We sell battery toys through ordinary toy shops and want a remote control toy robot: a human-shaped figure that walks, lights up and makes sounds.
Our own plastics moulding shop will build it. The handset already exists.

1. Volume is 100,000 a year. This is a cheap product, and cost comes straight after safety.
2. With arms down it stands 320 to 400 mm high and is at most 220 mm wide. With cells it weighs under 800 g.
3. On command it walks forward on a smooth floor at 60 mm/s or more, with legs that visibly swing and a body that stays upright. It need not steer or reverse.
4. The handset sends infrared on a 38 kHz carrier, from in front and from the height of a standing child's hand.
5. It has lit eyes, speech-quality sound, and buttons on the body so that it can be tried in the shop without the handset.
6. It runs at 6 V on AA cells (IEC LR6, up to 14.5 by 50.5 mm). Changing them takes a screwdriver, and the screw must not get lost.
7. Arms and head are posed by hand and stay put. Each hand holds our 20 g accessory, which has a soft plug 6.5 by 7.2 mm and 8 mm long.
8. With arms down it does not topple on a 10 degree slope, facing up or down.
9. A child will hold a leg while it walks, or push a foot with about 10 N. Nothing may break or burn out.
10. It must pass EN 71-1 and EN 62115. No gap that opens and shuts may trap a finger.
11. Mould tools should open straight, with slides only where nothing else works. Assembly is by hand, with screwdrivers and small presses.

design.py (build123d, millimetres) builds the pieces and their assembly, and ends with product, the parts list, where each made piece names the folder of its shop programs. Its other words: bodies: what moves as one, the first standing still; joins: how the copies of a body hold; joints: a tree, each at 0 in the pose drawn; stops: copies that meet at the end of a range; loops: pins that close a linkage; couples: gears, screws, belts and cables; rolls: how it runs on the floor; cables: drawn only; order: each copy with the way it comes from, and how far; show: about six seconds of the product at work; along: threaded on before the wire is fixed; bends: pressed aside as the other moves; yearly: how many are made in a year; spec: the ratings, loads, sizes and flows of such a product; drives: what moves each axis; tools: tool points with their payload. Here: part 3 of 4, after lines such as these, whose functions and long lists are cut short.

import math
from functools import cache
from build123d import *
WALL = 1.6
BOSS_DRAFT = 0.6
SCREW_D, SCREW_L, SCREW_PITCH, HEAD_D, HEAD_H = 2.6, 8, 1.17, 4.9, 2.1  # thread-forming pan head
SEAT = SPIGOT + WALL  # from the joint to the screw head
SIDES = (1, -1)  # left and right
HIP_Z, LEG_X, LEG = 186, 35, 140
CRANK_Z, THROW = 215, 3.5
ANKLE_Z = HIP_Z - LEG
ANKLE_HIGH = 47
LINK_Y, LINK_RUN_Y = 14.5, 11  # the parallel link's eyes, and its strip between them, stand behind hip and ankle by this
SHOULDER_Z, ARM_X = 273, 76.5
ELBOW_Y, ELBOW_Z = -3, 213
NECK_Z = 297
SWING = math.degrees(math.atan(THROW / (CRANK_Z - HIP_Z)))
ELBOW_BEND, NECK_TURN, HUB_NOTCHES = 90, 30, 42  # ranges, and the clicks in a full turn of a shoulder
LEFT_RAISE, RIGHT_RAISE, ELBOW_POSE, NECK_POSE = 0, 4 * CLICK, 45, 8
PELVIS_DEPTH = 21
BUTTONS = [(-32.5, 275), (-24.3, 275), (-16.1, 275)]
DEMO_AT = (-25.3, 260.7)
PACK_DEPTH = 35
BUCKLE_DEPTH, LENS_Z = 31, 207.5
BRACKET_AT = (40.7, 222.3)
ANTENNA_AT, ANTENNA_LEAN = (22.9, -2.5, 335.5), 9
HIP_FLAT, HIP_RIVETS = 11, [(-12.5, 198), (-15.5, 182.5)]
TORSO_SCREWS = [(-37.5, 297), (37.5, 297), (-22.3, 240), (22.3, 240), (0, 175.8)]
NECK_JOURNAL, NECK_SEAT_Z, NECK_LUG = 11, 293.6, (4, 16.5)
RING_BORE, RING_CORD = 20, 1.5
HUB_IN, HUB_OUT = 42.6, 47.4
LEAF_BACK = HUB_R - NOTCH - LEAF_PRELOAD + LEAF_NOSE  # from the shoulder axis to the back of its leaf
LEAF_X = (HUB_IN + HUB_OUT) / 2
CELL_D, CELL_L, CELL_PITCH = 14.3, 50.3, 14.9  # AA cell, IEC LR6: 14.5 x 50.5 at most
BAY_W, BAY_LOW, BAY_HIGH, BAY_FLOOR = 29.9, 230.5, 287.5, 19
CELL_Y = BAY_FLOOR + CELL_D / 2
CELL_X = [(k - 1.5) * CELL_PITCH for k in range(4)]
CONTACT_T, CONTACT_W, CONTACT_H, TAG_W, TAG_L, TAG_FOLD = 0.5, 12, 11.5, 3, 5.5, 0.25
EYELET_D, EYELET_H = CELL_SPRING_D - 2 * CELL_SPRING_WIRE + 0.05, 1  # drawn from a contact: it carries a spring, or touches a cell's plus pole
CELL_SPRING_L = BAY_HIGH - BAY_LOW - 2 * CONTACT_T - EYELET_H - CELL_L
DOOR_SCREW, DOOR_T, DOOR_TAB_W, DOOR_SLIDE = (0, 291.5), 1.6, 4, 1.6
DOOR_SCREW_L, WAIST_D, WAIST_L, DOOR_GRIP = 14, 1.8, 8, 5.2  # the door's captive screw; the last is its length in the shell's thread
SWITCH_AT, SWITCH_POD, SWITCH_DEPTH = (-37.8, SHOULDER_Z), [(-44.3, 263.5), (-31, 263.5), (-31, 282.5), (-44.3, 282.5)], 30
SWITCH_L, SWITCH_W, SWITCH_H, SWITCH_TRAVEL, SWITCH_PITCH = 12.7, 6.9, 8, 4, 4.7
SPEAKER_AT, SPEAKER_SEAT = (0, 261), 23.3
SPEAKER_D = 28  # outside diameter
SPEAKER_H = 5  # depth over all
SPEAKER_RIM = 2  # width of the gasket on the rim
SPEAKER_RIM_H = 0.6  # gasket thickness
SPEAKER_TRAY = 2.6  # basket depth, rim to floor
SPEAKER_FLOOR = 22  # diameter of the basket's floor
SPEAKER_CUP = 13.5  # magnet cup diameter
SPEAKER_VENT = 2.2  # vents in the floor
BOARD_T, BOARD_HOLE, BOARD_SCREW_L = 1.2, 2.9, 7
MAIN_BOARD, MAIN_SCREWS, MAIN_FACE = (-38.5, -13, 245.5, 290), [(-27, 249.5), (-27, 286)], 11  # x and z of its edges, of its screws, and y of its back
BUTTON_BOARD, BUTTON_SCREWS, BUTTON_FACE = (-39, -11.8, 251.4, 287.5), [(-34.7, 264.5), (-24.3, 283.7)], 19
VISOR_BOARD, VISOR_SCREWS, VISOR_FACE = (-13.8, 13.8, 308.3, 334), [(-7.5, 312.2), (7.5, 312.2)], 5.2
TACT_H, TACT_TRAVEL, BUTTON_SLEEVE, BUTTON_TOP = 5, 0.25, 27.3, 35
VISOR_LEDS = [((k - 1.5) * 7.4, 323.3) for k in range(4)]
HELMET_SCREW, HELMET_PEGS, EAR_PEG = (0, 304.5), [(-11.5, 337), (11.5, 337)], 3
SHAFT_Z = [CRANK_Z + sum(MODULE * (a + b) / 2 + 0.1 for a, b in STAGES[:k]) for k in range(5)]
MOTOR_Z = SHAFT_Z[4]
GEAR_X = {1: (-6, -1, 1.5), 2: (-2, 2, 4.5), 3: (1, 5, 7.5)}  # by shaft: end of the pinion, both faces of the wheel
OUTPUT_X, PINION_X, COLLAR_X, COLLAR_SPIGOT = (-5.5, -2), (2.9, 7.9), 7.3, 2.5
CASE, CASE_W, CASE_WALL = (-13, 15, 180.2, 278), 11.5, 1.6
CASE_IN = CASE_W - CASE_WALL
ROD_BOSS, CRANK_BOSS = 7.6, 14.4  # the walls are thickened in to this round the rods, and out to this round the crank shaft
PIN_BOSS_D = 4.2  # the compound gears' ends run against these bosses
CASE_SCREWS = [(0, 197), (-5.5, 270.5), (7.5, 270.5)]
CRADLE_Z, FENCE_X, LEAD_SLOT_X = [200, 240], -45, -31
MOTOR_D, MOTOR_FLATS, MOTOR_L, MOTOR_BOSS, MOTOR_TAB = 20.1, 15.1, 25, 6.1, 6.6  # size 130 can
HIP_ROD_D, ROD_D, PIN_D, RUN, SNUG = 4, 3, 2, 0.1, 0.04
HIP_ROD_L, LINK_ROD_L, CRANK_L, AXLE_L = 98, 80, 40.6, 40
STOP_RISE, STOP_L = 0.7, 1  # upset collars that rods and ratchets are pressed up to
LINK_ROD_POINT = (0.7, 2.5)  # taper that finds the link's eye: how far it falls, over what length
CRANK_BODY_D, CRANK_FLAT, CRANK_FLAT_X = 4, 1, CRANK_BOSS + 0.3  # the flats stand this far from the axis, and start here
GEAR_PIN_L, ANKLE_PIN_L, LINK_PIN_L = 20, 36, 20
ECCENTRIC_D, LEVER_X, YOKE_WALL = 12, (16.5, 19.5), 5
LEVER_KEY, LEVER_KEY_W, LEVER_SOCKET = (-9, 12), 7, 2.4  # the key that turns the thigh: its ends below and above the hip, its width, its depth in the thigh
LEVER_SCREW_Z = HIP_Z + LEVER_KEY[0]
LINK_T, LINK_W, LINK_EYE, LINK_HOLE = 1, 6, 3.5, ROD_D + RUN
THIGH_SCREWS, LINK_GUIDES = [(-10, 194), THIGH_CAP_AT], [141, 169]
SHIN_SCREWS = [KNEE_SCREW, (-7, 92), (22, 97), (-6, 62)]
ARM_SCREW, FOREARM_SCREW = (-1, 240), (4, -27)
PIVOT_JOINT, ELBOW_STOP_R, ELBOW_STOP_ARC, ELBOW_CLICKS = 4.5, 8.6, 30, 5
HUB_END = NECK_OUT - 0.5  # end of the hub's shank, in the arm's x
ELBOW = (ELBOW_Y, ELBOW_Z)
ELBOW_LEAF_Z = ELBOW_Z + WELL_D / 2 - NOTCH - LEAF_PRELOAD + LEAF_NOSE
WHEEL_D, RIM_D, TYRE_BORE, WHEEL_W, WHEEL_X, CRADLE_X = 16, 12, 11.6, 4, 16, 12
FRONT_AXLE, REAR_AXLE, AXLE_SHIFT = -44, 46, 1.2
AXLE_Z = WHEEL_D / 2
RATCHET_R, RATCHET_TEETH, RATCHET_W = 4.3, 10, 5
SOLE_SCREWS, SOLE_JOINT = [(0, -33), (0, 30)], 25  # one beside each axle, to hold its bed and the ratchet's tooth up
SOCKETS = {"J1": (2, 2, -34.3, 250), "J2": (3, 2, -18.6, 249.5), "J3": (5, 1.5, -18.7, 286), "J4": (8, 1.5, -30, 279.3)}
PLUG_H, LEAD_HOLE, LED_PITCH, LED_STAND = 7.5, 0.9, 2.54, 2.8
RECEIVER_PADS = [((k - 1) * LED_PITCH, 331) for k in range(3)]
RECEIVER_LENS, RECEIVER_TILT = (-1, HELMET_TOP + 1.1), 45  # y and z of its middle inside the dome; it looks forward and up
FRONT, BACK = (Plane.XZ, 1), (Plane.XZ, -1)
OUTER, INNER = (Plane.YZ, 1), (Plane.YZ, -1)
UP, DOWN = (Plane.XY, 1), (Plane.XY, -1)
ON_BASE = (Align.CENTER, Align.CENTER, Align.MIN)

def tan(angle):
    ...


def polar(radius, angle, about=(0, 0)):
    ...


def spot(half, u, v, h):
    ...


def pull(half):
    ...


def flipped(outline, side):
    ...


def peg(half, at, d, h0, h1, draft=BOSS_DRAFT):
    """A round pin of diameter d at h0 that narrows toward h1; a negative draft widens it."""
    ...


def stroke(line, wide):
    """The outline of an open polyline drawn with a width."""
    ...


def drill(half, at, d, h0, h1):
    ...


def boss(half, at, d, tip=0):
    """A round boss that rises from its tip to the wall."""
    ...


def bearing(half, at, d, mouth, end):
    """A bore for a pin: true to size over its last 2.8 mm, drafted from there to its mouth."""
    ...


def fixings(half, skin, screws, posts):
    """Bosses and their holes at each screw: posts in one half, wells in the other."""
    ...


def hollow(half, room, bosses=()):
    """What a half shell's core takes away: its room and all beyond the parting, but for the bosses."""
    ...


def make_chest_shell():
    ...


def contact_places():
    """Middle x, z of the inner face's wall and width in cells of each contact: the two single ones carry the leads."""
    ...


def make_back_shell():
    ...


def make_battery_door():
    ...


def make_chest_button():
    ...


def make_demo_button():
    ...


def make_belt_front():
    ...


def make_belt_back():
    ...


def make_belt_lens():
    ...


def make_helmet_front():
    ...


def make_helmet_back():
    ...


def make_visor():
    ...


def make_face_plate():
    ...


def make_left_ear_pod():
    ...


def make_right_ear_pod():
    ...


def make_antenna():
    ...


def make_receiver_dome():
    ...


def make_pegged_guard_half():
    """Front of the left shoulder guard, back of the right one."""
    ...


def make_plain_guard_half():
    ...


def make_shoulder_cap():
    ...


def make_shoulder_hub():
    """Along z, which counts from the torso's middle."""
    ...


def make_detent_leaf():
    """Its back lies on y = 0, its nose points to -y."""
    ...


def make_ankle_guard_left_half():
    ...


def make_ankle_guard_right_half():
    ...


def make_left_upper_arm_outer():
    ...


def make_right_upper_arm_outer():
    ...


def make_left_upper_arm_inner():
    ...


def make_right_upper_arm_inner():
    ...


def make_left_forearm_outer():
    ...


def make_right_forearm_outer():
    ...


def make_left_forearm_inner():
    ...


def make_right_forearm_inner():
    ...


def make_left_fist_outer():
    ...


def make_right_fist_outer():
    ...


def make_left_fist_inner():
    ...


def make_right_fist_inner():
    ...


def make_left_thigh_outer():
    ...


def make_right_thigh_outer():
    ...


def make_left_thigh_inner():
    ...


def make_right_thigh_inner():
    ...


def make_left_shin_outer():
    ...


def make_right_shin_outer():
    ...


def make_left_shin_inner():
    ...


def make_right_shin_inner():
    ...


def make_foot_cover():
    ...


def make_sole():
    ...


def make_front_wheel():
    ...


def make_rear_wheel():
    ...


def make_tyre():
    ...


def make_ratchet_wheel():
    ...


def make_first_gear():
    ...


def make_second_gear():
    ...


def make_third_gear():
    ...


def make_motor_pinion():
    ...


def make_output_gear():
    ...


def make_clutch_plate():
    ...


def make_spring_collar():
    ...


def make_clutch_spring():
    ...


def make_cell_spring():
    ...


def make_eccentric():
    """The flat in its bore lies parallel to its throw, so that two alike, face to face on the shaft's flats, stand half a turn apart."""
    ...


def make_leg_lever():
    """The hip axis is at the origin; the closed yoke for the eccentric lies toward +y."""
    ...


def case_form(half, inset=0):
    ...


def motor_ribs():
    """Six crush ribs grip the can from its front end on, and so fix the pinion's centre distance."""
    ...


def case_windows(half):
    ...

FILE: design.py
def case_half(half):
    left = half is OUTER
    ends = {1: GEAR_X[2][2] + 0.3, 2: GEAR_X[3][2], 3: GEAR_X[3][2]} if left else {k: -x[0] for k, x in GEAR_X.items()}
    with BuildPart() as case:
        add(case_form(half))
        bosses, holes = fixings(half, case.part, CASE_SCREWS, left)
        bosses += [boss(half, (y, HIP_Z), 7, ROD_BOSS) for y in (0, LINK_Y)] + (motor_ribs() if left else [])
        add(hollow(half, case_form(half, CASE_WALL), bosses), mode=Mode.SUBTRACT)
        add(peg(half, (0, CRANK_Z), 6.6, CASE_W - 0.5, CRANK_BOSS, 1))  # lengthens the crank shaft's bearing
        add([peg(half, (0, SHAFT_Z[k]), PIN_BOSS_D, end + 0.15, CASE_IN + 0.5, -BOSS_DRAFT) for k, end in ends.items()])  # bosses of the gear pins
        if left:  # this post keeps the second gear clear of the first
            add(peg(half, (0, SHAFT_Z[2] - 2.6), 2.6, GEAR_X[2][2] + 0.15, CASE_IN + 0.5, -BOSS_DRAFT))
        else:  # two posts keep the motor in its pocket; a pad stands for the hip rod's collar on this side
            add([peg(half, polar(MOTOR_BOSS / 2 + 1.75, a, (0, MOTOR_Z)), 3.4, -CASE_IN, CASE_IN + 0.5, -BOSS_DRAFT) for a in (40, 140)])
            add(peg(half, (0, HIP_Z), 6.6, CASE_W - 0.5, CASE_W + STOP_L, 1))
        add([*holes, *case_windows(half), *(bearing(half, (0, SHAFT_Z[k]), PIN_D + 0.05, min(end, 7), GEAR_PIN_L / 2 + 0.2)
                                            for k, end in ends.items())], mode=Mode.SUBTRACT)
    return case.part


def make_gearbox_left():
    return case_half(OUTER)


def make_gearbox_right():
    return case_half(INNER)


def pin_profile(d, length, swell=None, point=None):
    """Radius and z from end to end. swell: diameter, start and end of a thicker part; point: the taper of both ends."""
    r, end, (fall, long) = d / 2, length / 2, point or (max(d / 10, 0.3),) * 2
    thick = [(r, swell[1]), (swell[0] / 2, swell[1]), (swell[0] / 2, swell[2]), (r, swell[2])] if swell else []
    return [(0, -end), (r - fall, -end), (r, long - end), *thick, (r, end - long), (r - fall, end), (0, end)]


CRANK_PROFILE = pin_profile(ROD_D, CRANK_L, (CRANK_BODY_D, OUTPUT_X[0], COLLAR_X - COLLAR_SPIGOT))
HIP_ROD_PROFILE = pin_profile(HIP_ROD_D, HIP_ROD_L, (HIP_ROD_D + 2 * STOP_RISE, CASE_W, CASE_W + STOP_L))
LINK_ROD_PROFILE = pin_profile(ROD_D, LINK_ROD_L, (ROD_D + 2 * STOP_RISE, CASE_W, CASE_W + STOP_L), LINK_ROD_POINT)
LINK_PIN_PROFILE = pin_profile(ROD_D, LINK_PIN_L)
AXLE_PROFILE = pin_profile(PIN_D, AXLE_L, (PIN_D + 2 * STOP_RISE, -RATCHET_W / 2 - STOP_L, -RATCHET_W / 2))


def wire_pin(profile):
    with BuildPart() as pin:
        with BuildSketch(Plane.XZ):
            Polygon(*profile, align=None)
        revolve(axis=Axis.Z)
    return pin.part


def make_crank_shaft():
    """Clutch plate and collar are pressed on knurls up to the shoulders of its body, the eccentrics up to the ends of its flats."""
    with BuildPart() as shaft:
        add(wire_pin(CRANK_PROFILE))
        with Locations([(0, CRANK_FLAT, side * (CRANK_FLAT_X + CRANK_L / 4)) for side in SIDES]):
            Box(2 * ROD_D, ROD_D, CRANK_L / 2, align=(Align.CENTER, Align.MIN, Align.CENTER), mode=Mode.SUBTRACT)
    return shaft.part


def make_hip_rod():
    return wire_pin(HIP_ROD_PROFILE)


def make_link_rod():
    return wire_pin(LINK_ROD_PROFILE)


def make_link_pin():
    """Knurled at the end that goes in last."""
    return wire_pin(LINK_PIN_PROFILE)


def make_axle():
    """Knurled under the wheels, which end flush with it, and under the ratchet, which stops on its collar."""
    return wire_pin(AXLE_PROFILE)


def link_outline():
    """Corners as x, y and radius; the holes are at x = 0 and x = LEG, and the strip is set forward of them to pass the knee."""
    front, back = (LINK_RUN_Y - LINK_Y + side * LINK_W / 2 for side in (-1, 1))
    end = [(8, back, 2), (1.5, LINK_EYE, 3), (-LINK_EYE, LINK_EYE, 3.2), (-LINK_EYE, -LINK_EYE, 3.2), (2, front, 3)]
    return end + [(LEG - x, y, r) for x, y, r in end[::-1]]


def blank(corners, thickness):
    with BuildPart() as part:
        with BuildSketch() as flat:
            Polygon(*[c[:2] for c in corners], align=None)
            for x, y, r in corners:
                fillet(flat.vertices().sort_by_distance((x, y, 0))[0], r)
        extrude(amount=thickness)
    return part.part


def make_parallel_link():
    with BuildPart() as link:
        add(blank(link_outline(), LINK_T))
        with Locations((0, 0, LINK_T), (LEG, 0, LINK_T)):
            Hole(LINK_HOLE / 2)
    return link.part


def contact_width(cells):
    return CONTACT_W + (cells - 1) * CELL_PITCH


def eyelet_places(cells):
    return [((k - (cells - 1) / 2) * CELL_PITCH, CELL_D / 2) for k in range(cells)]


def contact_outline(cells):
    """The plate stands on y = 0; its tag passes through the floor of the battery box."""
    wide = contact_width(cells) / 2
    side = [(TAG_W / 2 - 0.3, -TAG_L, 0.4), (TAG_W / 2, -TAG_L + 1.3, 0.4), (TAG_W / 2, 0.3, 0.25), (wide, 0.3, 0.8), (wide, CONTACT_H, 1.5)]
    return side + [(-x, y, r) for x, y, r in side[::-1]]


def contact_blank(cells):
    with BuildPart() as part:
        add(blank(contact_outline(cells), CONTACT_T))
        with Locations(eyelet_places(cells)):
            Cylinder(EYELET_D / 2, CONTACT_T + EYELET_H, align=ON_BASE)
            Cylinder((EYELET_D - CONTACT_T) / 2, CONTACT_T + EYELET_H, align=ON_BASE, mode=Mode.SUBTRACT)
    return part.part


def contact(cells):
    """Its tag is folded over behind the floor."""
    flat, start, arc = contact_blank(cells), TAG_FOLD - WALL, (TAG_FOLD + CONTACT_T / 2) * math.pi / 2
    fold = Axis((0, start, CONTACT_T + TAG_FOLD), (-1, 0, 0))
    with BuildPart() as part:
        add(flat)
        split(bisect_by=Plane.XZ.offset(-start), keep=Keep.BOTTOM)
        revolve(part.faces().sort_by(Axis.Y)[0], fold, 90)
        add(flat.split(Plane.XZ.offset(arc - start)).translate((0, arc, 0)).rotate(fold, 90))
    return part.part


def make_end_contact():
    return contact(1)


def make_bridge_contact():
    return contact(2)


# ---- Boards. Each is built about its middle with its parts facing the robot's front
def middle(edges):
    return (edges[0] + edges[1]) / 2, (edges[2] + edges[3]) / 2


def bare_board(edges, screws, leads=()):
    x, z = middle(edges)
    with BuildPart() as board:
        with BuildSketch():
            RectangleRounded(edges[1] - edges[0], edges[3] - edges[2], 1.5)
            for places, d in ((screws, BOARD_HOLE), (leads, LEAD_HOLE)):
                if places:
                    with Locations([(u - x, v - z) for u, v in places]):
                        Circle(d / 2, mode=Mode.SUBTRACT)
        extrude(amount=BOARD_T)
    return board.part


def make_main_board():
    return bare_board(MAIN_BOARD, MAIN_SCREWS)


def make_button_board():
    return bare_board(BUTTON_BOARD, BUTTON_SCREWS)


def make_visor_board():
    return bare_board(VISOR_BOARD, VISOR_SCREWS, RECEIVER_PADS + [(x, z + side * LED_PITCH / 2) for x, z in VISOR_LEDS for side in (1, -1)])


# ---- Bought parts
def tapping_screw(length, waist=0):
    shank = [(SCREW_D / 2, -waist), (WAIST_D / 2, 0.3 - waist), (WAIST_D / 2, 0)] if waist else [(SCREW_D / 2, 0)]
    with BuildPart() as screw:
        with BuildSketch(Plane.XZ):
            with BuildLine():
                Polyline((1.65, HEAD_H), (0, HEAD_H), (0, -length), (0.25, -length), (SCREW_D / 2, 2.1 - length), *shank, (HEAD_D / 2, 0),
                         (HEAD_D / 2, 1))
                TangentArc((HEAD_D / 2, 1), (1.65, HEAD_H), tangent=(0, 1))
            make_face()
        revolve(axis=Axis.Z)
        with BuildSketch(Plane.XY.offset(HEAD_H)):  # cross recess
            Rectangle(2.8, 0.6)
            Rectangle(0.6, 2.8)
        extrude(amount=-1.2, mode=Mode.SUBTRACT)
    return screw.part


def make_screw():
    return tapping_screw(SCREW_L)


def make_door_screw():
    """Its thread is driven through the door once; the waist then keeps it there, and is long enough to let it leave the shell."""
    return tapping_screw(DOOR_SCREW_L, WAIST_L)


def make_board_screw():
    return tapping_screw(BOARD_SCREW_L)


def dowel_pin(d, length):
    with BuildPart() as pin:
        Cylinder(d / 2, length, align=ON_BASE)
        chamfer(pin.edges().filter_by(GeomType.CIRCLE), d / 10)
    return pin.part


def make_gear_pin():
    return dowel_pin(PIN_D, GEAR_PIN_L)


def make_ankle_pin():
    return dowel_pin(ROD_D, ANKLE_PIN_L)


def make_neck_ring():
    with BuildPart() as ring:
        Torus((RING_BORE + RING_CORD) / 2, RING_CORD / 2)
    return ring.part


def make_cell():
    with BuildPart() as cell:
        Cylinder(CELL_D / 2, CELL_L - 1.2, align=ON_BASE)
        fillet(cell.edges().filter_by(GeomType.CIRCLE), 0.45)
        Cylinder(2.55, CELL_L, align=ON_BASE)
    return cell.part


def make_motor():
    with BuildPart() as motor:
        for less, length in ((0, MOTOR_L - 5), (1, MOTOR_L)):  # can and end cap
            with BuildSketch():
                Circle((MOTOR_D - less) / 2)
                Rectangle(MOTOR_D, MOTOR_FLATS - less, mode=Mode.INTERSECT)
            extrude(amount=-length)
        fillet(motor.faces().sort_by(Axis.Z)[-1].edges(), 0.9)
        add(drill(UP, (0, 0), MOTOR_BOSS, -MOTOR_L - 1.5, 1.6))  # bearings
        add(drill(UP, (0, 0), PIN_D + 0.04, -2.6, 2), mode=Mode.SUBTRACT)
        with Locations((-MOTOR_TAB, 0, -MOTOR_L), (MOTOR_TAB, 0, -MOTOR_L)):
            Box(0.4, 2, 6)  # terminals
    return motor.part


def make_motor_shaft():
    with BuildPart() as shaft:
        add(drill(UP, (0, 0), PIN_D, -2.5, 9))
        chamfer(shaft.edges().group_by(Axis.Z)[-1], 0.2)
    return shaft.part


def make_speaker_basket():
    a, b, g = SPEAKER_D / 2 - SPEAKER_RIM - 0.8, SPEAKER_FLOOR / 2, -SPEAKER_RIM_H
    with BuildPart() as basket:
        with BuildSketch(Plane.XZ):  # 0.5 mm sheet, pressed to a tray with a flat rim
            with BuildLine():
                Polyline((0, -SPEAKER_TRAY), (b, -SPEAKER_TRAY), (a, g), (SPEAKER_D / 2, g), (SPEAKER_D / 2, g - 0.5), (a + 0.5, g - 0.5),
                         (b + 0.4, -SPEAKER_TRAY - 0.5), (0, -SPEAKER_TRAY - 0.5), close=True)
            make_face()
        revolve(axis=Axis.Z)
        with PolarLocations((SPEAKER_CUP + SPEAKER_FLOOR) / 4, 6):
            Cylinder(SPEAKER_VENT / 2, 100, mode=Mode.SUBTRACT)
        with Locations((0, 0, -SPEAKER_H)):
            Cylinder(SPEAKER_CUP / 2, SPEAKER_H - SPEAKER_TRAY, align=(Align.CENTER, Align.CENTER, Align.MIN))  # the magnet in its cup
        fillet(basket.edges().group_by(Axis.Z)[0], 0.5)
    return basket.part


def make_speaker_cone():
    a, g, c = SPEAKER_D / 2 - SPEAKER_RIM, -SPEAKER_RIM_H, SPEAKER_CUP * 0.36
    roll, low = 0.07 * SPEAKER_D, -SPEAKER_TRAY + 0.6
    with BuildPart() as cone:
        with BuildSketch(Plane.XZ):  # rim, roll, cone and dome: one curve drawn twice, 0.25 mm apart
            with BuildLine():
                for up in (0, 0.25):
                    Line((a - 0.02, g + up), (a - 0.8, g + up))
                    ThreePointArc((a - 0.8, g + up), (a - 0.8 - roll / 2, g + up + 0.1 * roll), (a - 0.8 - roll, g + up))
                    Line((a - 0.8 - roll, g + up), (c, low + up))
                    ThreePointArc((c, low + up), (c / 2, low + up + 0.19 * c), (0, low + up + 0.25 * c))
                Line((a - 0.02, g), (a - 0.02, g + 0.25))
                Line((0, low + 0.25 * c), (0, low + 0.25 * c + 0.25))
            make_face()
        revolve(axis=Axis.Z)
    return cone.part


def make_speaker_gasket():
    with BuildPart() as gasket:
        Cylinder(SPEAKER_D / 2, SPEAKER_RIM_H, align=(Align.CENTER, Align.CENTER, Align.MAX))
        Cylinder(SPEAKER_D / 2 - SPEAKER_RIM, SPEAKER_RIM_H, align=(Align.CENTER, Align.CENTER, Align.MAX), mode=Mode.SUBTRACT)
    return gasket.part


def make_speaker_terminals():
    wide = (SPEAKER_FLOOR - SPEAKER_CUP) / 2 - 0.6
    with BuildPart() as terminals:
        with Locations((0, -(SPEAKER_FLOOR + SPEAKER_CUP) / 4, -SPEAKER_TRAY - 0.5)):
            Box(SPEAKER_CUP * 0.38, wide, 0.6, align=(Align.CENTER, Align.CENTER, Align.MAX))
        with Locations((-SPEAKER_CUP * 0.1, -(SPEAKER_FLOOR + SPEAKER_CUP) / 4, -SPEAKER_TRAY - 1.1),
                       (SPEAKER_CUP * 0.1, -(SPEAKER_FLOOR + SPEAKER_CUP) / 4, -SPEAKER_TRAY - 1.1)):
            Cylinder(min(wide, SPEAKER_CUP * 0.2) * 0.4, 0.2, align=(Align.CENTER, Align.CENTER, Align.MAX))  # solder
    return terminals.part


def make_power_switch():
    with BuildPart() as body:
        Box(SWITCH_L, SWITCH_W, SWITCH_H, align=ON_BASE)
        with Locations((0, 0, SWITCH_H)):
            Box(2 * SWITCH_TRAVEL + 0.2, 3.2, 2, mode=Mode.SUBTRACT)
        with GridLocations(SWITCH_PITCH, 1, 3, 1):
            Box(1.2, 0.4, 6.4)
    return body.part


def make_power_switch_lever():
    with BuildPart() as lever:
        with Locations((-SWITCH_TRAVEL / 2, 0, SWITCH_H - 0.95)):
            Box(SWITCH_TRAVEL, 3, 4.95, align=ON_BASE)
    return lever.part


def make_tact_switch():
    with BuildPart() as body:
        Box(6, 6, 3.5, align=ON_BASE)
        with GridLocations(7.4, 4.5, 2, 2):
            Box(1.6, 0.7, 0.3, align=ON_BASE)
        with Locations((0, 0, 3.5)):
            Cylinder(1.85, 2.6, mode=Mode.SUBTRACT)
    return body.part


def make_tact_plunger():
    with BuildPart() as plunger:
        add(drill(UP, (0, 0), 3.5, 2.7, TACT_H))
    return plunger.part


def make_led():
    with BuildPart() as led:
        Cylinder(1.9, 1, align=ON_BASE)
        Cylinder(1.5, 3.66, align=ON_BASE)
        with Locations((0, 0, 3.66)):
            Sphere(1.5)
        with Locations((-LED_PITCH / 2, 0, -2), (LED_PITCH / 2, 0, -2)):
            Box(0.46, 0.5, 4)
    return led.part


def make_receiver():
    """Its legs enter the board at z = BOARD_T and lift it into the dome. Seen on its lens they are OUT, GND and VS from -x to +x."""
    lens = Pos(0, RECEIVER_LENS[1] - RECEIVER_PADS[1][1], BOARD_T - VISOR_FACE - RECEIVER_LENS[0]) * Rot(-RECEIVER_TILT, 0, 0)
    root, stand = (lens * Pos(0, -4, -1.5)).position, BOARD_T + 0.35
    leg = [(0, -BOARD_T), (0, stand), (root.Y - (stand - root.Z) / tan(RECEIVER_TILT), stand), (root.Y, root.Z)]
    with BuildPart() as receiver:
        with Locations(lens):
            Sphere(2.1)
            with Locations((0, -0.6, -1.5)):
                Box(5, 6.95, 3)
        with BuildSketch(*(Plane.YZ.offset(x) for x, _ in RECEIVER_PADS)):
            Polygon(*stroke(leg, 0.5), align=None)
        extrude(amount=0.25, both=True)
    return receiver.part


def plug(socket):
    """A keyed socket with its plug in it."""
    ways, pitch, _, _ = SOCKETS[socket]
    long, wide = (ways - 1) * pitch + 2 * pitch, 2.25 * pitch
    with BuildPart() as pair:
        Box(long, wide, PLUG_H - 2, align=ON_BASE)
        Box(long - 0.8, wide - 1, PLUG_H, align=ON_BASE)
        with Locations((0, wide / 2, 3)):
            Box(pitch, 0.8, PLUG_H - 3, align=(Align.CENTER, Align.MAX, Align.MIN))  # key
    return pair.part


def make_power_plug():
    return plug("J1")


def make_motor_plug():
    return plug("J2")


def make_harness_plug():
    return plug("J3")


def make_signal_plug():
    return plug("J4")


# ---- Placing
ALONG_X = Plane.YZ.location


def facing(side):
    return Rot(0, 0, 0 if side > 0 else 180)

def on(half, at, h, spin=0):
    """Stands at height h on a half, with z along its pull."""
    return Plane(spot(half, *at, h), x_dir=half[0].x_dir, z_dir=pull(half)).location * Rot(0, 0, spin)


def point(place, *xyz):
    return [round(v, 3) for v in (place * Pos(*xyz)).position]


HIP = {s: Pos(0, 0, HIP_Z) * Rot(-s * SWING, 0, 0) for s in SIDES}
LEG_AT = {s: HIP[s] * Pos(s * LEG_X, 0, -HIP_Z) for s in SIDES}
FOOT_AT = {s: Pos(*point(LEG_AT[s], 0, 0, ANKLE_Z)) * Pos(0, 0, -ANKLE_HIGH) for s in SIDES}
LINK_AT = {s: Pos(s * LEG_X - LINK_T / 2, LINK_Y, 0) * HIP[s] * ALONG_X * Rot(0, 0, -90) for s in SIDES}
SHOULDER = {s: Pos(0, 0, SHOULDER_Z) * Rot(-angle, 0, 0) for s, angle in zip(SIDES, (LEFT_RAISE, RIGHT_RAISE))}
ARM_AT = {s: SHOULDER[s] * Pos(s * ARM_X, 0, -SHOULDER_Z) for s in SIDES}
FOREARM_AT = {s: ARM_AT[s] * Pos(0, *ELBOW) * Rot(-ELBOW_POSE, 0, 0) for s in SIDES}
HEAD_AT = Rot(0, 0, NECK_POSE)
INSIDE = {s: (Plane.YZ, -s) for s in SIDES}  # a limb's screws go in from the body's side
AXLE_AT = {(s, y): FOOT_AT[s] * Pos(0, y, AXLE_Z) for s in SIDES for y in (FRONT_AXLE, REAR_AXLE)}
MOTOR_AT = Pos(CASE_IN, 0, MOTOR_Z) * facing(-1) * ALONG_X
SWITCH_PLACE = on(BACK, SWITCH_AT, SWITCH_DEPTH - WALL - SWITCH_H, 90)
SPEAKER_PLACE = on(FRONT, SPEAKER_AT, SPEAKER_SEAT)
SHOULDER_LEAVES = [Plane((s * LEAF_X, LEAF_BACK, SHOULDER_Z), (0, 0, 1), (-1, 0, 0)).location for s in SIDES]
ELBOW_LEAVES = [ARM_AT[s] * Pos(0, ELBOW_Y, ELBOW_LEAF_Z) * ALONG_X for s in SIDES]
KEYS = [*BUTTONS, DEMO_AT]
SOCKET_AT = {name: on(FRONT, (x, z), BOARD_T - MAIN_FACE) for name, (_, _, x, z) in SOCKETS.items()}
CELL_UP = [k % 2 == 0 for k in range(4)]  # plus pole upward; the cells alternate


def wheel_places(y):
    return [AXLE_AT[s, y] * facing(end) * Pos(WHEEL_X, 0, 0) * ALONG_X for s in SIDES for end in SIDES]


def contact_place(x, z):
    return Pos(x, BAY_FLOOR, z) * Rot(0, 0 if z == BAY_LOW else 180, 0)


def cell_place(k, up, start):
    return Pos(CELL_X[k], CELL_Y, BAY_LOW + CONTACT_T + start) if up else Pos(CELL_X[k], CELL_Y, BAY_HIGH - CONTACT_T - start) * Rot(180, 0, 0)


SCREWS = {  # where each set of screws sits
    "torso": [on(BACK, at, SEAT) for at in TORSO_SCREWS],
    "belt": [on(BACK, at, SEAT) for s in SIDES for at in flipped([BRACKET_AT], s)],
    "gearbox": [on(INNER, at, SEAT) for at in CASE_SCREWS],
    "helmet": [HEAD_AT * on(BACK, HELMET_SCREW, SEAT)],
}
for s in SIDES:
    SCREWS["lever", s] = [LEG_AT[s] * on((Plane.YZ, s), (0, LEVER_SCREW_Z), LEVER_SOCKET + WALL - HIP_FLAT)]
    SCREWS["leg", s] = [LEG_AT[s] * on(INSIDE[s], at, SEAT) for at in THIGH_SCREWS + SHIN_SCREWS]
    SCREWS["foot", s] = [FOOT_AT[s] * on(DOWN, at, SEAT - SOLE_JOINT) for at in SOLE_SCREWS]
    SCREWS["shoulder", s] = [ARM_AT[s] * on(INSIDE[s], (0, SHOULDER_Z), SEAT - HUB_END)]
    SCREWS["arm", s] = [ARM_AT[s] * on(INSIDE[s], ARM_SCREW, SEAT)]
    SCREWS["forearm", s] = [FOREARM_AT[s] * on(INSIDE[s], at, joint + SEAT) for at, joint in (((0, 0), PIVOT_JOINT), (FOREARM_SCREW, 0))]
BOARD_SCREWS = [*(on(FRONT, at, BOARD_T - MAIN_FACE) for at in MAIN_SCREWS), *(on(BACK, at, BOARD_T - BUTTON_FACE) for at in BUTTON_SCREWS),
                *(HEAD_AT * on(BACK, at, BOARD_T - VISOR_FACE) for at in VISOR_SCREWS)]


def copies(piece, places):
    return [place * piece for place in places]


if __name__ == "__main__":
    assembly = Compound(children=[
        make_back_shell(),  # Back shell-1
        make_chest_shell(),  # Chest shell-1
        make_battery_door(),  # Battery door-1
        make_belt_front(),  # Belt front-1
        make_belt_back(),  # Belt back-1
        make_belt_lens(),  # Belt lens-1
        *copies(make_chest_button(), [on(FRONT, at, BUTTON_FACE + TACT_H) for at in BUTTONS]),  # Chest button
        on(FRONT, DEMO_AT, BUTTON_FACE + TACT_H) * make_demo_button(),  # Demo button-1
        HEAD_AT * make_helmet_front(),  # Helmet front-1
        HEAD_AT * make_helmet_back(),  # Helmet back-1
        HEAD_AT * make_visor(),  # Visor-1
        HEAD_AT * make_face_plate(),  # Face plate-1
        HEAD_AT * make_left_ear_pod(),  # Left ear pod-1
        HEAD_AT * make_right_ear_pod(),  # Right ear pod-1
        HEAD_AT * Pos(ANTENNA_AT) * make_antenna(),  # Antenna-1
        HEAD_AT * make_receiver_dome(),  # Receiver dome-1
        Pos(0, 0, NECK_SEAT_Z + 1.65) * make_neck_ring(),  # Neck ring-1
        *copies(make_shoulder_hub(), [SHOULDER[s] * facing(s) * ALONG_X for s in SIDES]),  # Shoulder hub
        *copies(make_detent_leaf(), SHOULDER_LEAVES + ELBOW_LEAVES),  # Detent leaf
        *copies(make_pegged_guard_half(), [ARM_AT[s] * facing(s) for s in SIDES]),  # Pegged guard half
        *copies(make_plain_guard_half(), [ARM_AT[s] * facing(s) for s in SIDES]),  # Plain guard half
        *copies(make_shoulder_cap(), [ARM_AT[s] * facing(s) for s in SIDES]),  # Shoulder cap
        ARM_AT[1] * make_left_upper_arm_outer(),  # Left upper arm outer-1
        ARM_AT[1] * make_left_upper_arm_inner(),  # Left upper arm inner-1
        ARM_AT[-1] * make_right_upper_arm_outer(),  # Right upper arm outer-1
        ARM_AT[-1] * make_right_upper_arm_inner(),  # Right upper arm inner-1
        FOREARM_AT[1] * make_left_forearm_outer(),  # Left forearm outer-1
        FOREARM_AT[1] * make_left_forearm_inner(),  # Left forearm inner-1
        FOREARM_AT[-1] * make_right_forearm_outer(),  # Right forearm outer-1
        FOREARM_AT[-1] * make_right_forearm_inner(),  # Right forearm inner-1
        FOREARM_AT[1] * make_left_fist_outer(),  # Left fist outer-1
        FOREARM_AT[1] * make_left_fist_inner(),  # Left fist inner-1
        FOREARM_AT[-1] * make_right_fist_outer(),  # Right fist outer-1
        FOREARM_AT[-1] * make_right_fist_inner(),  # Right fist inner-1
        LEG_AT[1] * make_left_thigh_outer(),  # Left thigh outer-1
        LEG_AT[1] * make_left_thigh_inner(),  # Left thigh inner-1
        LEG_AT[-1] * make_right_thigh_outer(),  # Right thigh outer-1
        LEG_AT[-1] * make_right_thigh_inner(),  # Right thigh inner-1
        LEG_AT[1] * make_left_shin_outer(),  # Left shin outer-1
        LEG_AT[1] * make_left_shin_inner(),  # Left shin inner-1
        LEG_AT[-1] * make_right_shin_outer(),  # Right shin outer-1
        LEG_AT[-1] * make_right_shin_inner(),  # Right shin inner-1
        *copies(make_ankle_guard_left_half(), LEG_AT.values()),  # Ankle guard left half
        *copies(make_ankle_guard_right_half(), LEG_AT.values()),  # Ankle guard right half
        *copies(make_foot_cover(), FOOT_AT.values()),  # Foot cover
        *copies(make_sole(), FOOT_AT.values()),  # Sole
        *copies(make_axle(), [place * ALONG_X for place in AXLE_AT.values()]),  # Axle
        *copies(make_front_wheel(), wheel_places(FRONT_AXLE)),  # Front wheel
        *copies(make_rear_wheel(), wheel_places(REAR_AXLE)),  # Rear wheel
        *copies(make_tyre(), wheel_places(REAR_AXLE)),  # Tyre
        *copies(make_ratchet_wheel(), [AXLE_AT[s, REAR_AXLE] * ALONG_X for s in SIDES]),  # Ratchet wheel
        *copies(make_ankle_pin(), [FOOT_AT[s] * on(OUTER, (0, ANKLE_HIGH), -ANKLE_PIN_L / 2) for s in SIDES]),  # Ankle pin
        *copies(make_link_pin(), [FOOT_AT[s] * on((Plane.YZ, s), (LINK_Y, ANKLE_HIGH), 0) for s in SIDES]),  # Link pin
        *copies(make_parallel_link(), LINK_AT.values()),  # Parallel link
        *copies(make_leg_lever(), [HIP[s] * facing(s) * ALONG_X for s in SIDES]),  # Leg lever
        *copies(make_eccentric(), [Pos(0, 0, CRANK_Z) * facing(s) * ALONG_X for s in SIDES]),  # Eccentric
        make_gearbox_left(),  # Gearbox left-1
        make_gearbox_right(),  # Gearbox right-1
        on(OUTER, (0, HIP_Z), 0) * make_hip_rod(),  # Hip rod-1
        on(OUTER, (LINK_Y, HIP_Z), 0) * make_link_rod(),  # Link rod-1
        on(OUTER, (0, CRANK_Z), 0) * make_crank_shaft(),  # Crank shaft-1
        on(OUTER, (0, CRANK_Z), 0) * make_output_gear(),  # Output gear-1
        on(OUTER, (0, CRANK_Z), 0) * make_clutch_plate(),  # Clutch plate-1
        on(OUTER, (0, CRANK_Z), 0) * make_spring_collar(),  # Spring collar-1
        on(OUTER, (0, CRANK_Z), OUTPUT_X[1]) * make_clutch_spring(),  # Clutch spring-1
        on(OUTER, (0, SHAFT_Z[1]), 0) * make_third_gear(),  # Third gear-1
        on(OUTER, (0, SHAFT_Z[2]), 0) * make_second_gear(),  # Second gear-1
        on(OUTER, (0, SHAFT_Z[3]), 0) * make_first_gear(),  # First gear-1
        on(OUTER, (0, MOTOR_Z), 0) * make_motor_pinion(),  # Motor pinion-1
        *copies(make_gear_pin(), [on(OUTER, (0, z), -GEAR_PIN_L / 2) for z in SHAFT_Z[1:4]]),  # Gear pin
        MOTOR_AT * make_motor(),  # Motor-1
        MOTOR_AT * make_motor_shaft(),  # Motor shaft-1
        *copies(make_end_contact(), [contact_place(x, z) for x, z, cells in contact_places() if cells == 1]),  # End contact
        *copies(make_bridge_contact(), [contact_place(x, z) for x, z, cells in contact_places() if cells == 2]),  # Bridge contact
        *copies(make_cell_spring(), [cell_place(k, up, 0) for k, up in enumerate(CELL_UP)]),  # Cell spring
        *copies(make_cell(), [cell_place(k, up, CELL_SPRING_L) for k, up in enumerate(CELL_UP)]),  # Cell
        SWITCH_PLACE * make_power_switch(),  # Power switch-1
        SWITCH_PLACE * make_power_switch_lever(),  # Power switch lever-1
        on(FRONT, middle(MAIN_BOARD), -MAIN_FACE) * make_main_board(),  # Main board-1
        SOCKET_AT["J1"] * make_power_plug(),  # Power plug-1
        SOCKET_AT["J2"] * make_motor_plug(),  # Motor plug-1
        SOCKET_AT["J3"] * make_harness_plug(),  # Harness plug-1
        SOCKET_AT["J4"] * make_signal_plug(),  # Signal plug-1
        on(FRONT, middle(BUTTON_BOARD), BUTTON_FACE - BOARD_T) * make_button_board(),  # Button board-1
        *copies(make_tact_switch(), [on(FRONT, at, BUTTON_FACE, 90) for at in KEYS]),  # Tact switch
        *copies(make_tact_plunger(), [on(FRONT, at, BUTTON_FACE) for at in KEYS]),  # Tact plunger
        HEAD_AT * on(FRONT, middle(VISOR_BOARD), VISOR_FACE - BOARD_T) * make_visor_board(),  # Visor board-1
        *copies(make_led(), [HEAD_AT * on(FRONT, at, VISOR_FACE + LED_STAND, 90) for at in VISOR_LEDS]),  # Visor LED
        HEAD_AT * on(FRONT, RECEIVER_PADS[1], VISOR_FACE - BOARD_T) * make_receiver(),  # Receiver-1
        on(FRONT, (0, LENS_Z), PELVIS_DEPTH - WALL - 1) * make_led(),  # Belt LED-1
        SPEAKER_PLACE * make_speaker_basket(),  # Speaker basket-1
        SPEAKER_PLACE * make_speaker_cone(),  # Speaker cone-1
        SPEAKER_PLACE * make_speaker_gasket(),  # Speaker gasket-1
        SPEAKER_PLACE * make_speaker_terminals(),  # Speaker terminals-1
        *copies(make_screw(), [place for places in SCREWS.values() for place in places]),  # Screw
        *copies(make_board_screw(), BOARD_SCREWS),  # Board screw
        on(BACK, DOOR_SCREW, PACK_DEPTH + DOOR_T) * make_door_screw(),  # Door screw-1
    ])


# ---- The product
RED, GOLD = "#7e1f2b plastic", "#b9b08e paint"
HAND = {1: "Left", -1: "Right"}
COPY = {1: 1, -1: 2}
OUT = {s: [s, 0, 0] for s in SIDES}
X, Z = [1, 0, 0], [0, 0, 1]
FORE, AFT, BELOW = [0, -1, 0], [0, 1, 0], [0, 0, -1]


def made(material, finish, *names, **more):
    return {name: {"folder": name.lower().replace(" ", "_"), "material": material, "finish": finish, **more} for name in names}


def unit(name, material, finish, grams):
    return {"bought": name, "material": material, "finish": finish, "grams": grams}


def names(piece, *numbers):
    return [f"{piece}-{n}" for n in numbers]


def screws(key):
    first = sum(len(SCREWS[k]) for k in list(SCREWS)[:list(SCREWS).index(key)])
    return names("Screw", *range(first + 1, first + 1 + len(SCREWS[key])))


def limb(side, part, *halves):
    return [f"{HAND[side]} {part} {half}-1" for half in halves or ("outer", "inner")]


def halves(*parts):
    return [f"{hand} {part} {half}" for hand in HAND.values() for part in parts for half in ("outer", "inner")]


def way(place, direction):
    return [round(a - b, 4) for a, b in zip(point(place, *direction), point(place, 0, 0, 0))]


def put(what, direction=None, travel=30):
    return {"put": what if isinstance(what, list) else [what], **({"from": direction, "travel": travel} if direction else {})}


def group(name, *steps):
    return {"group": name, "steps": list(steps)}


def hinge(name, on_body, moves, at, axis=X, **more):
    return {"name": name, "type": "hinge", "on": on_body, "moves": moves, "at": at, "axis": axis, **more}


MOTOR = "small brushed DC motor 130, 6 V, 12500 rpm"
SWITCH = "slide switch SPDT, 12.7 x 6.9, 4 mm travel, lever 4"
TACT = "tactile switch 6 x 6 x 5, surface mount, 1.6 N"
SPEAKER = "small loudspeaker 28 x 5, 32 ohm, 0.25 W"
pieces = {
    **made("ABS", RED, "Back shell", "Chest shell", "Battery door", "Helmet front", "Helmet back", "Shoulder cap", "Foot cover", "Sole",
           *halves("forearm", "shin")),
    **made("ABS", GOLD, "Belt front", "Belt back", "Demo button", "Face plate", "Left ear pod", "Right ear pod", "Pegged guard half",
           "Plain guard half",
           "Ankle guard left half", "Ankle guard right half", *halves("upper arm", "fist", "thigh")),
    **made("ABS", "white plastic", "Chest button", "Gearbox left", "Gearbox right"),
    **made("PVC", "#b9b08e plastic", "Antenna"),
    **made("PC", "#f0202a clear plastic", "Visor"),
    **made("PC", "#2f7a2c translucent plastic", "Belt lens"),
    **made("PC", "#2b2b30 translucent plastic", "Receiver dome"),
    **made("acetal (POM)", "white plastic", "Shoulder hub", "Leg lever", "Eccentric", "Output gear", "Clutch plate", "Spring collar", "Third gear",
           "Second gear", "First gear", "Motor pinion", "Ratchet wheel"),
    **made("acetal (POM)", "black plastic", "Front wheel", "Rear wheel"),
    **made("acetal (POM)", "white plastic", "Detent leaf", flexible=True),
    **made("rubber NR", "black rubber", "Tyre"),
    **made("bolt steel 23MnB4", "nickel", "Crank shaft", "Hip rod", "Link rod"),
    **made("cold-heading steel C10C", "nickel", "Axle", "Link pin"),
    **made("galvanised steel DX51D", "zinc steel", "Parallel link"),
    **made("brass C260", "nickel", "End contact", "Bridge contact", set=True),
    **made("stainless steel 304", "stainless steel", "Clutch spring"),
    **made("stainless steel 304", "nickel", "Cell spring"),
    **made("FR4", "green", "Main board", "Button board", "Visor board"),
    "Screw": {"bought": f"TAPPING {SCREW_D}x{SCREW_L}"},
    "Board screw": {"bought": f"TAPPING {SCREW_D}x{BOARD_SCREW_L}"},
    "Door screw": {**unit(f"captive thread-forming pan head screw {SCREW_D} x {DOOR_SCREW_L}, waisted", "steel", "zinc steel", 0.6),
                   "threads": [{"male": True, "d": SCREW_D, "pitch": -SCREW_PITCH, "from": [0, 0, -WAIST_L], "to": [0, 0, -DOOR_SCREW_L]}]},
    "Gear pin": {"bought": f"ISO2338 {PIN_D}x{GEAR_PIN_L}"},
    "Ankle pin": {"bought": f"ISO2338 {ROD_D}x{ANKLE_PIN_L}"},
    "Neck ring": {"bought": f"ORING {RING_BORE}x{RING_CORD}"},
    "Cell": {"bought": "CELL AA", "grams": 23},
    "Visor LED": {"bought": "LED 3", "finish": "clear red"},
    "Belt LED": {"bought": "LED 3", "finish": "clear green"},
    "Motor": unit(MOTOR, "steel", "zinc steel", 16.6),
    "Motor shaft": unit(MOTOR, "steel", "steel", 0.27),
    "Speaker basket": unit(SPEAKER, "zinc steel", "zinc steel", 5.2),
    "Speaker cone": {**unit(SPEAKER, "paper or polyester film", "black", 0.16), "flexible": True},
    "Speaker gasket": unit(SPEAKER, "grey board", "grey", 0.08),
    "Speaker terminals": unit(SPEAKER, "epoxy board with solder pads", "green", 0.03),
    "Power switch": unit(SWITCH, "zinc steel", "zinc steel", 1.5),
    "Power switch lever": unit(SWITCH, "pom", "black plastic", 0.3),
    "Tact switch": unit(TACT, "pa6", "black plastic", 0.25),
    "Tact plunger": unit(TACT, "pom", "grey plastic", 0.03),
    "Receiver": unit("infrared receiver module TSOP38238, 38 kHz, 2.5 to 5.5 V", "epoxy", "black plastic", 0.4),
    "Power plug": unit("JST PH socket and plug, 2 ways, 2 A", "pa6", "white plastic", 0.25),
    "Motor plug": unit("JST PH socket and plug, 3 ways, 2 A", "pa6", "white plastic", 0.33),
    "Signal plug": unit("JST ZH socket and plug, 8 ways, 1 A", "pa6", "white plastic", 0.45),
    "Harness plug": unit("JST ZH socket and plug, 5 ways, 1 A", "pa6", "white plastic", 0.3),
}
CAPS = [*names("Chest button", 1, 2, 3), "Demo button-1"]
LEDS = names("Visor LED", 1, 2, 3, 4)
PLUGS = ["Power plug-1", "Motor plug-1", "Harness plug-1", "Signal plug-1"]
CONTACTS = [*names("End contact", 1, 2), *names("Bridge contact", 1, 2, 3)]
SHAFTS = ["crank", "third gear", "second gear", "first gear", "rotor"]
GEARS = ["Output gear-1", "Third gear-1", "Second gear-1", "First gear-1", "Motor pinion-1"]
SPEAKER_PARTS = [f"Speaker {part}-1" for part in ("basket", "cone", "gasket", "terminals")]
SPRING_SEATS = ["End contact-1", "Bridge contact-2", "Bridge contact-1", "Bridge contact-3"]

bodies = {
    "left foot": [],
    "torso": ["Back shell-1", "Chest shell-1", "Battery door-1", "Door screw-1", "Belt front-1", "Belt back-1", "Belt lens-1", "Belt LED-1",
              "Gearbox left-1", "Gearbox right-1", "Motor-1", "Hip rod-1", "Link rod-1",
              "Main board-1", "Button board-1", "Power switch-1", *PLUGS, *CONTACTS, *SPEAKER_PARTS, *names("Gear pin", 1, 2, 3),
              *names("Detent leaf", 1, 2),
              *(copy for piece in ("Cell", "Cell spring", "Tact switch", "Board screw") for copy in names(piece, 1, 2, 3, 4)),
              *(copy for key in ("torso", "belt", "gearbox") for copy in screws(key))],
    # The output gear is loose on the shaft and turns it through the clutch, which slips only when a leg is held
    "crank": ["Crank shaft-1", "Output gear-1", "Clutch plate-1", "Clutch spring-1", "Spring collar-1", "Eccentric-1", "Eccentric-2"],
    "third gear": ["Third gear-1"], "second gear": ["Second gear-1"], "first gear": ["First gear-1"], "rotor": ["Motor shaft-1", "Motor pinion-1"],
    "head": ["Helmet front-1", "Helmet back-1", "Visor-1", "Face plate-1", "Left ear pod-1", "Right ear pod-1", "Antenna-1", "Receiver dome-1",
             "Neck ring-1",
             "Visor board-1", "Receiver-1", *LEDS, *names("Board screw", 5, 6), *screws("helmet")],
    "power lever": ["Power switch lever-1"],
    **{f"button {k + 1}": [cap, f"Tact plunger-{k + 1}"] for k, cap in enumerate(CAPS)},
}
joins = [
    *([part, "Crank shaft-1", "press"] for part in ("Clutch plate-1", "Spring collar-1", "Eccentric-1", "Eccentric-2")),
    *([part, "Gearbox left-1", "press"] for part in ("Hip rod-1", "Link rod-1")),
    ["Motor pinion-1", "Motor shaft-1", "press"], ["Antenna-1", "Left ear pod-1", "glue"], ["Belt LED-1", "Chest shell-1", "glue"],
    *([part, "Helmet front-1", "glue"] for part in ("Visor-1", "Face plate-1", "Left ear pod-1", "Right ear pod-1", "Receiver dome-1")),
    ["Belt lens-1", "Belt front-1", "glue"], ["Speaker gasket-1", "Chest shell-1", "glue"], ["Power switch-1", "Back shell-1", "glue"],
    *([contact, "Back shell-1", "stake"] for contact in CONTACTS),
    *([f"Cell spring-{k + 1}", seat, "crimp"] for k, seat in enumerate(SPRING_SEATS)),
    *([part, "Main board-1", "solder"] for part in PLUGS),
    *([part, "Button board-1", "solder"] for part in names("Tact switch", 1, 2, 3, 4)),
    *([part, "Visor board-1", "solder"] for part in (*LEDS, "Receiver-1")),
]
joints = [
    *(hinge(name, "torso", name, [0, 0, z]) for name, z in zip(SHAFTS, SHAFT_Z)),
    hinge("neck", "torso", "head", [0, 0, NECK_Z], Z, range=[-NECK_TURN - NECK_POSE, NECK_TURN - NECK_POSE],
          holds_by=["Neck ring-1", "Back shell-1"]),
    {"name": "power", "type": "slide", "on": "torso", "moves": "power lever", "at": point(SWITCH_PLACE, 0, 0, SWITCH_H), "axis": way(SWITCH_PLACE, X),
     "range": [0, SWITCH_TRAVEL]},
    *({"name": f"button {k + 1}", "type": "slide", "on": "torso", "moves": f"button {k + 1}", "at": [x, -BUTTON_FACE - TACT_H, z], "axis": AFT,
       "range": [0, TACT_TRAVEL]} for k, (x, z) in enumerate(KEYS)),
]
stops = [{"joint": "neck", "at": end * NECK_TURN - NECK_POSE, "between": ["Helmet back-1", "Back shell-1"]} for end in SIDES]
loops, bends, rolling, limb_steps = [], [], [], []
for s in SIDES:
    hand, n, inward = HAND[s].lower(), COPY[s], OUT[-s]
    hub, cap, lever, link, cover, sole = (f"{piece}-{n}"
                                          for piece in ("Shoulder hub", "Shoulder cap", "Leg lever", "Parallel link", "Foot cover", "Sole"))
    guards, ankle_guards = [f"Pegged guard half-{n}", f"Plain guard half-{n}"], [f"Ankle guard left half-{n}", f"Ankle guard right half-{n}"][::s]
    fronts, rears, tyres = (names(piece, 2 * n - 1, 2 * n) for piece in ("Front wheel", "Rear wheel", "Tyre"))
    front_axle, rear_axle, ratchet, shoulder_leaf, elbow_leaf = f"Axle-{2 * n - 1}", f"Axle-{2 * n}", f"Ratchet wheel-{n}", f"Detent leaf-{n}", f"Detent leaf-{n + 2}"
    bodies |= {
        f"{hand} leg": [*limb(s, "thigh"), *limb(s, "shin"), *ankle_guards, lever, f"Ankle pin-{n}", *screws(("lever", s)), *screws(("leg", s))],
        f"{hand} link": [link],
        f"{hand} foot": [cover, sole, f"Link pin-{n}", *screws(("foot", s))],
        f"{hand} front wheels": [front_axle, *fronts],
        f"{hand} rear wheels": [rear_axle, ratchet, *rears, *tyres],
        f"{hand} upper arm": [hub, cap, *guards, *limb(s, "upper arm"), elbow_leaf, *screws(("shoulder", s)), *screws(("arm", s))],
        f"{hand} forearm": [*limb(s, "forearm"), *limb(s, "fist"), *screws(("forearm", s))],
    }
    joins += [[*guards, "glue"], [*limb(s, "fist"), "glue"], [f"Link pin-{n}", cover, "press"], [ratchet, rear_axle, "press"]]
    joins += [[guard, shin, "glue"] for guard, shin in zip(ankle_guards, limb(s, "shin"))]
    joins += [[a, b, "press"] for a, b in (*((w, front_axle) for w in fronts), *((w, rear_axle) for w in rears), *zip(tyres, rears))]
    stride = 2 * SWING + 0.1
    joints += [
        hinge(f"{hand} ankle", *(f"{hand} foot", f"{hand} leg")[::s], point(FOOT_AT[s], 0, 0, ANKLE_HIGH), range=[-0.1, stride]),
        hinge(f"{hand} hip", *(f"{hand} leg", "torso")[::s], [s * LEG_X, 0, HIP_Z], range=[-stride, 0.1]),
        hinge(f"{hand} link", "torso", f"{hand} link", [s * LEG_X, LINK_Y, HIP_Z], range=sorted((-s * 0.1, s * stride))),
        hinge(f"{hand} front wheels", f"{hand} foot", f"{hand} front wheels", point(AXLE_AT[s, FRONT_AXLE], 0, 0, 0)),
        {"name": f"{hand} rear wheels", "type": "turn-slide", "on": f"{hand} foot", "moves": f"{hand} rear wheels",
         "at": point(AXLE_AT[s, REAR_AXLE], 0, 0, 0), "axis": FORE, "about": X,
         "range": {"slide": [0, AXLE_SHIFT]}},
        hinge(f"{hand} shoulder", "torso", f"{hand} upper arm", [s * (HUB_OUT + 2), 0, SHOULDER_Z], [-1, 0, 0], holds_by=[shoulder_leaf, hub]),  # clicks all round
        hinge(f"{hand} elbow", f"{hand} upper arm", f"{hand} forearm", point(FOREARM_AT[s], 0, 0, 0), [-1, 0, 0],
              range=[-ELBOW_POSE, ELBOW_BEND - ELBOW_POSE], holds_by=[elbow_leaf, *limb(s, "forearm", "outer")]),
    ]
    stops += [{"joint": f"{hand} elbow", "at": end - ELBOW_POSE, "between": [*limb(s, "forearm", half), *limb(s, "upper arm", half)]}
              for end in (0, ELBOW_BEND) for half in ("outer", "inner")]
    loops += [{"between": [f"{hand} leg", "crank"], "type": "slot", "at": [s * sum(LEVER_X) / 2, s * THROW, CRANK_Z], "axis": X,
               "along": way(HIP[s], Z)},
              {"between": [f"{hand} link", f"{hand} foot"], "at": point(FOOT_AT[s], 0, LINK_Y, ANKLE_HIGH), "axis": X}]
    bends += [[shoulder_leaf, hub], [elbow_leaf, *limb(s, "forearm", "outer")]]
    rolling += [[f"{hand} front wheels", fronts[0]], [f"{hand} rear wheels.turn", tyres[0]]]
    limb_steps += [
        group(f"{hand} front axle", put(front_axle), put(fronts[0], OUT[1]), put(fronts[1], OUT[-1])),
        group(f"{hand} rear axle", put(rear_axle), put(ratchet, OUT[1]),
              *(put(part, OUT[end]) for pair in (rears, tyres) for part, end in zip(pair, SIDES))),
        group(f"{hand} foot", put(sole), put(f"@{hand} front axle", Z), put(f"@{hand} rear axle", Z), put(cover, Z, 40),
              put(screws(("foot", s)), BELOW),
              put(link, Z, 20), put(f"Link pin-{n}", OUT[s]), put(f"Ankle pin-{n}", OUT[s], 40)),
        group(f"{hand} lever", put(limb(s, "thigh", "inner")), put(lever, inward), put(screws(("lever", s)), OUT[s])),
        group(f"{hand} leg", put(limb(s, "shin", "inner")), put(f"@{hand} lever", OUT[s], 50), put(f"@{hand} foot", OUT[s], 60),
              put(limb(s, "thigh", "outer"), OUT[s]), put(limb(s, "shin", "outer"), OUT[s]),
              put(screws(("leg", s)), inward, 40), put(ankle_guards[0], OUT[s]), put(ankle_guards[1], inward)),
        group(f"{hand} fist", put(limb(s, "fist", "inner")), put(limb(s, "fist", "outer"), OUT[s])),
        group(f"{hand} shoulder", put(guards[0]), put(hub, way(ARM_AT[s], (0, s, 0))), put(guards[1], way(ARM_AT[s], (0, s, 0)))),
        group(f"{hand} arm", put(limb(s, "upper arm", "inner")), put(elbow_leaf, OUT[s]), put(limb(s, "upper arm", "outer"), OUT[s]),
              put(screws(("arm", s)), inward),
              put(limb(s, "forearm", "inner"), inward), put(f"@{hand} fist", OUT[s], 40), put(limb(s, "forearm", "outer"), OUT[s]),
              put(screws(("forearm", s)), inward),
              put(f"@{hand} shoulder", inward), put(cap, OUT[s]), put(screws(("shoulder", s)), inward, 50)),
    ]

NAPE, NOSE = way(HEAD_AT, AFT), way(HEAD_AT, FORE)
order = [
    *limb_steps,
    group("crank", put("Crank shaft-1"), put("Clutch plate-1", OUT[-1]), put("Output gear-1", X), put("Clutch spring-1", X),
          put("Spring collar-1", X)),
    group("motor", put(["Motor-1", "Motor shaft-1"]), put("Motor pinion-1", OUT[-1])),
    group("chassis", put("Gearbox left-1"), put("@motor", OUT[-1], 50), put(names("Gear pin", 1, 2, 3), OUT[-1]),
          *(put(f"{gear} gear-1", OUT[-1]) for gear in ("First", "Second", "Third")),
          put("@crank", OUT[-1], 40), put("Gearbox right-1", OUT[-1]), put(screws("gearbox"), OUT[-1]), put("Eccentric-1", X),
          put("Eccentric-2", OUT[-1]),
          put(["Hip rod-1", "Link rod-1"], X, 70), put("@left leg", X, 50), put("@right leg", OUT[-1], 50)),
    group("visor board", put("Visor board-1"), put([*LEDS, "Receiver-1"], NOSE, 10)),
    group("head", put("Helmet front-1"), put("@visor board", NAPE), put(names("Board screw", 5, 6), NAPE), put("Helmet back-1", NAPE),
          put(screws("helmet"), NAPE), put("Neck ring-1", BELOW, 10),
          put("Face plate-1", NOSE), put("Visor-1", NOSE), put("Receiver dome-1", Z), put("Left ear pod-1", way(HEAD_AT, X)),
          put("Right ear pod-1", way(HEAD_AT, OUT[-1])), put("Antenna-1", Z)),
    group("button board", put("Button board-1"), *(put([f"Tact switch-{k}", f"Tact plunger-{k}"], FORE, 10) for k in (1, 2, 3, 4))),
    group("chest", put("Chest shell-1"), *(put(cap, AFT, 40) for cap in CAPS), put(SPEAKER_PARTS, AFT), put("Belt LED-1", AFT),
          put("@button board", AFT), put(names("Board screw", 3, 4), AFT)),
    group("main board", put("Main board-1"), put(PLUGS, FORE, 10)),
    group("belt front", put("Belt front-1"), put("Belt lens-1", FORE, 10)),
    *(group(f"sprung contact {k + 1}", put(seat), put(f"Cell spring-{k + 1}", Z if CELL_UP[k] else BELOW, 10)) for k, seat in enumerate(SPRING_SEATS)),
    put("Back shell-1"), *(put(f"@sprung contact {k + 1}", AFT) for k in range(4)), put("End contact-2", AFT),
    put(["Power switch-1", "Power switch lever-1"], FORE, 40),
    put(names("Detent leaf", 1, 2), FORE),
    put("@main board", FORE), put(names("Board screw", 1, 2), FORE), put("@chassis", FORE, 80), put("@left arm", FORE, 70),
    put("@right arm", FORE, 70), put("@head", FORE, 50),
    # The chest's one plug goes in while the chest is still 60 mm off.
    put("@chest", FORE, 130), put(screws("torso"), AFT, 40), put("@belt front", FORE, 50), put("Belt back-1", AFT, 50), put(screws("belt"), AFT),
    put(names("Cell", 1, 2, 3, 4), AFT), {"put": ["Battery door-1"], "path": [[0, 0, DOOR_SLIDE], [0, 15, 0]]}, put("Door screw-1", AFT),
]

# Electrics
# Rail 6 V: four AA cells, through the slide switch (it stops everything) to J1, a diode against reversed cells and a resettable fuse
# against shorts, which holds 1 A, or 0.58 A beside the warm regulator at 85 C. Walking with all lamps and full sound takes 0.44 A.
# Rail 3.3 V: regulator U1 on the main board, 0.15 A at most, for the controller, the voice chip, the receiver and the lamps.
# Motor: transistor Q1 with flywheel diode and shunt, red and black leads from J2. It takes 0.3 A running, 0.41 A at most while the clutch slips,
# and 0.52 to 0.67 A blocked (cells of 1.2 to 1.5 V; 0.85 A at a full 6 V). The controller reads the shunt and stops it after a second over 0.45 A.
# It also ends each walk after 20 s.
# Eye lamps and infrared receiver: five cores from J3 through the neck.
# Chest: eight cores from J4 to the button board, 105 mm long and folded in an S above the fence. Four buttons go to controller inputs;
# from that board yellow leads carry the voice chip's bridge output (0.1 A) to the speaker, and green ones a controller output to the belt lamp.
# There are no encoders, brakes or fans.
WIRE_D, CORE_D, CORE_COLOURS = 1.1, 0.8, ("black", "red", "white", "orange", "blue", "green", "yellow", "grey")


def cable(colour, *stations, d=WIRE_D):
    """Stations are a point and a direction in the torso, or in the body named before them."""
    return {"d": d, "finish": f"{colour} plastic", "through": [["torso", *s] if len(s) == 2 else list(s) for s in stations]}


def pin(socket, across=0):
    return point(SOCKET_AT[socket], across, 0, PLUG_H)


def terminal(k):
    return point(SWITCH_PLACE, k * SWITCH_PITCH, 0, -3.2)


def chest_pad(at):
    return [at[0], BOARD_T - BUTTON_FACE, at[1]]


TAG = [[x, BAY_FLOOR - WALL - CONTACT_T, BAY_LOW + 3] for x in (CELL_X[0], CELL_X[3])]
FENCE_Z = CRADLE_Z[1]
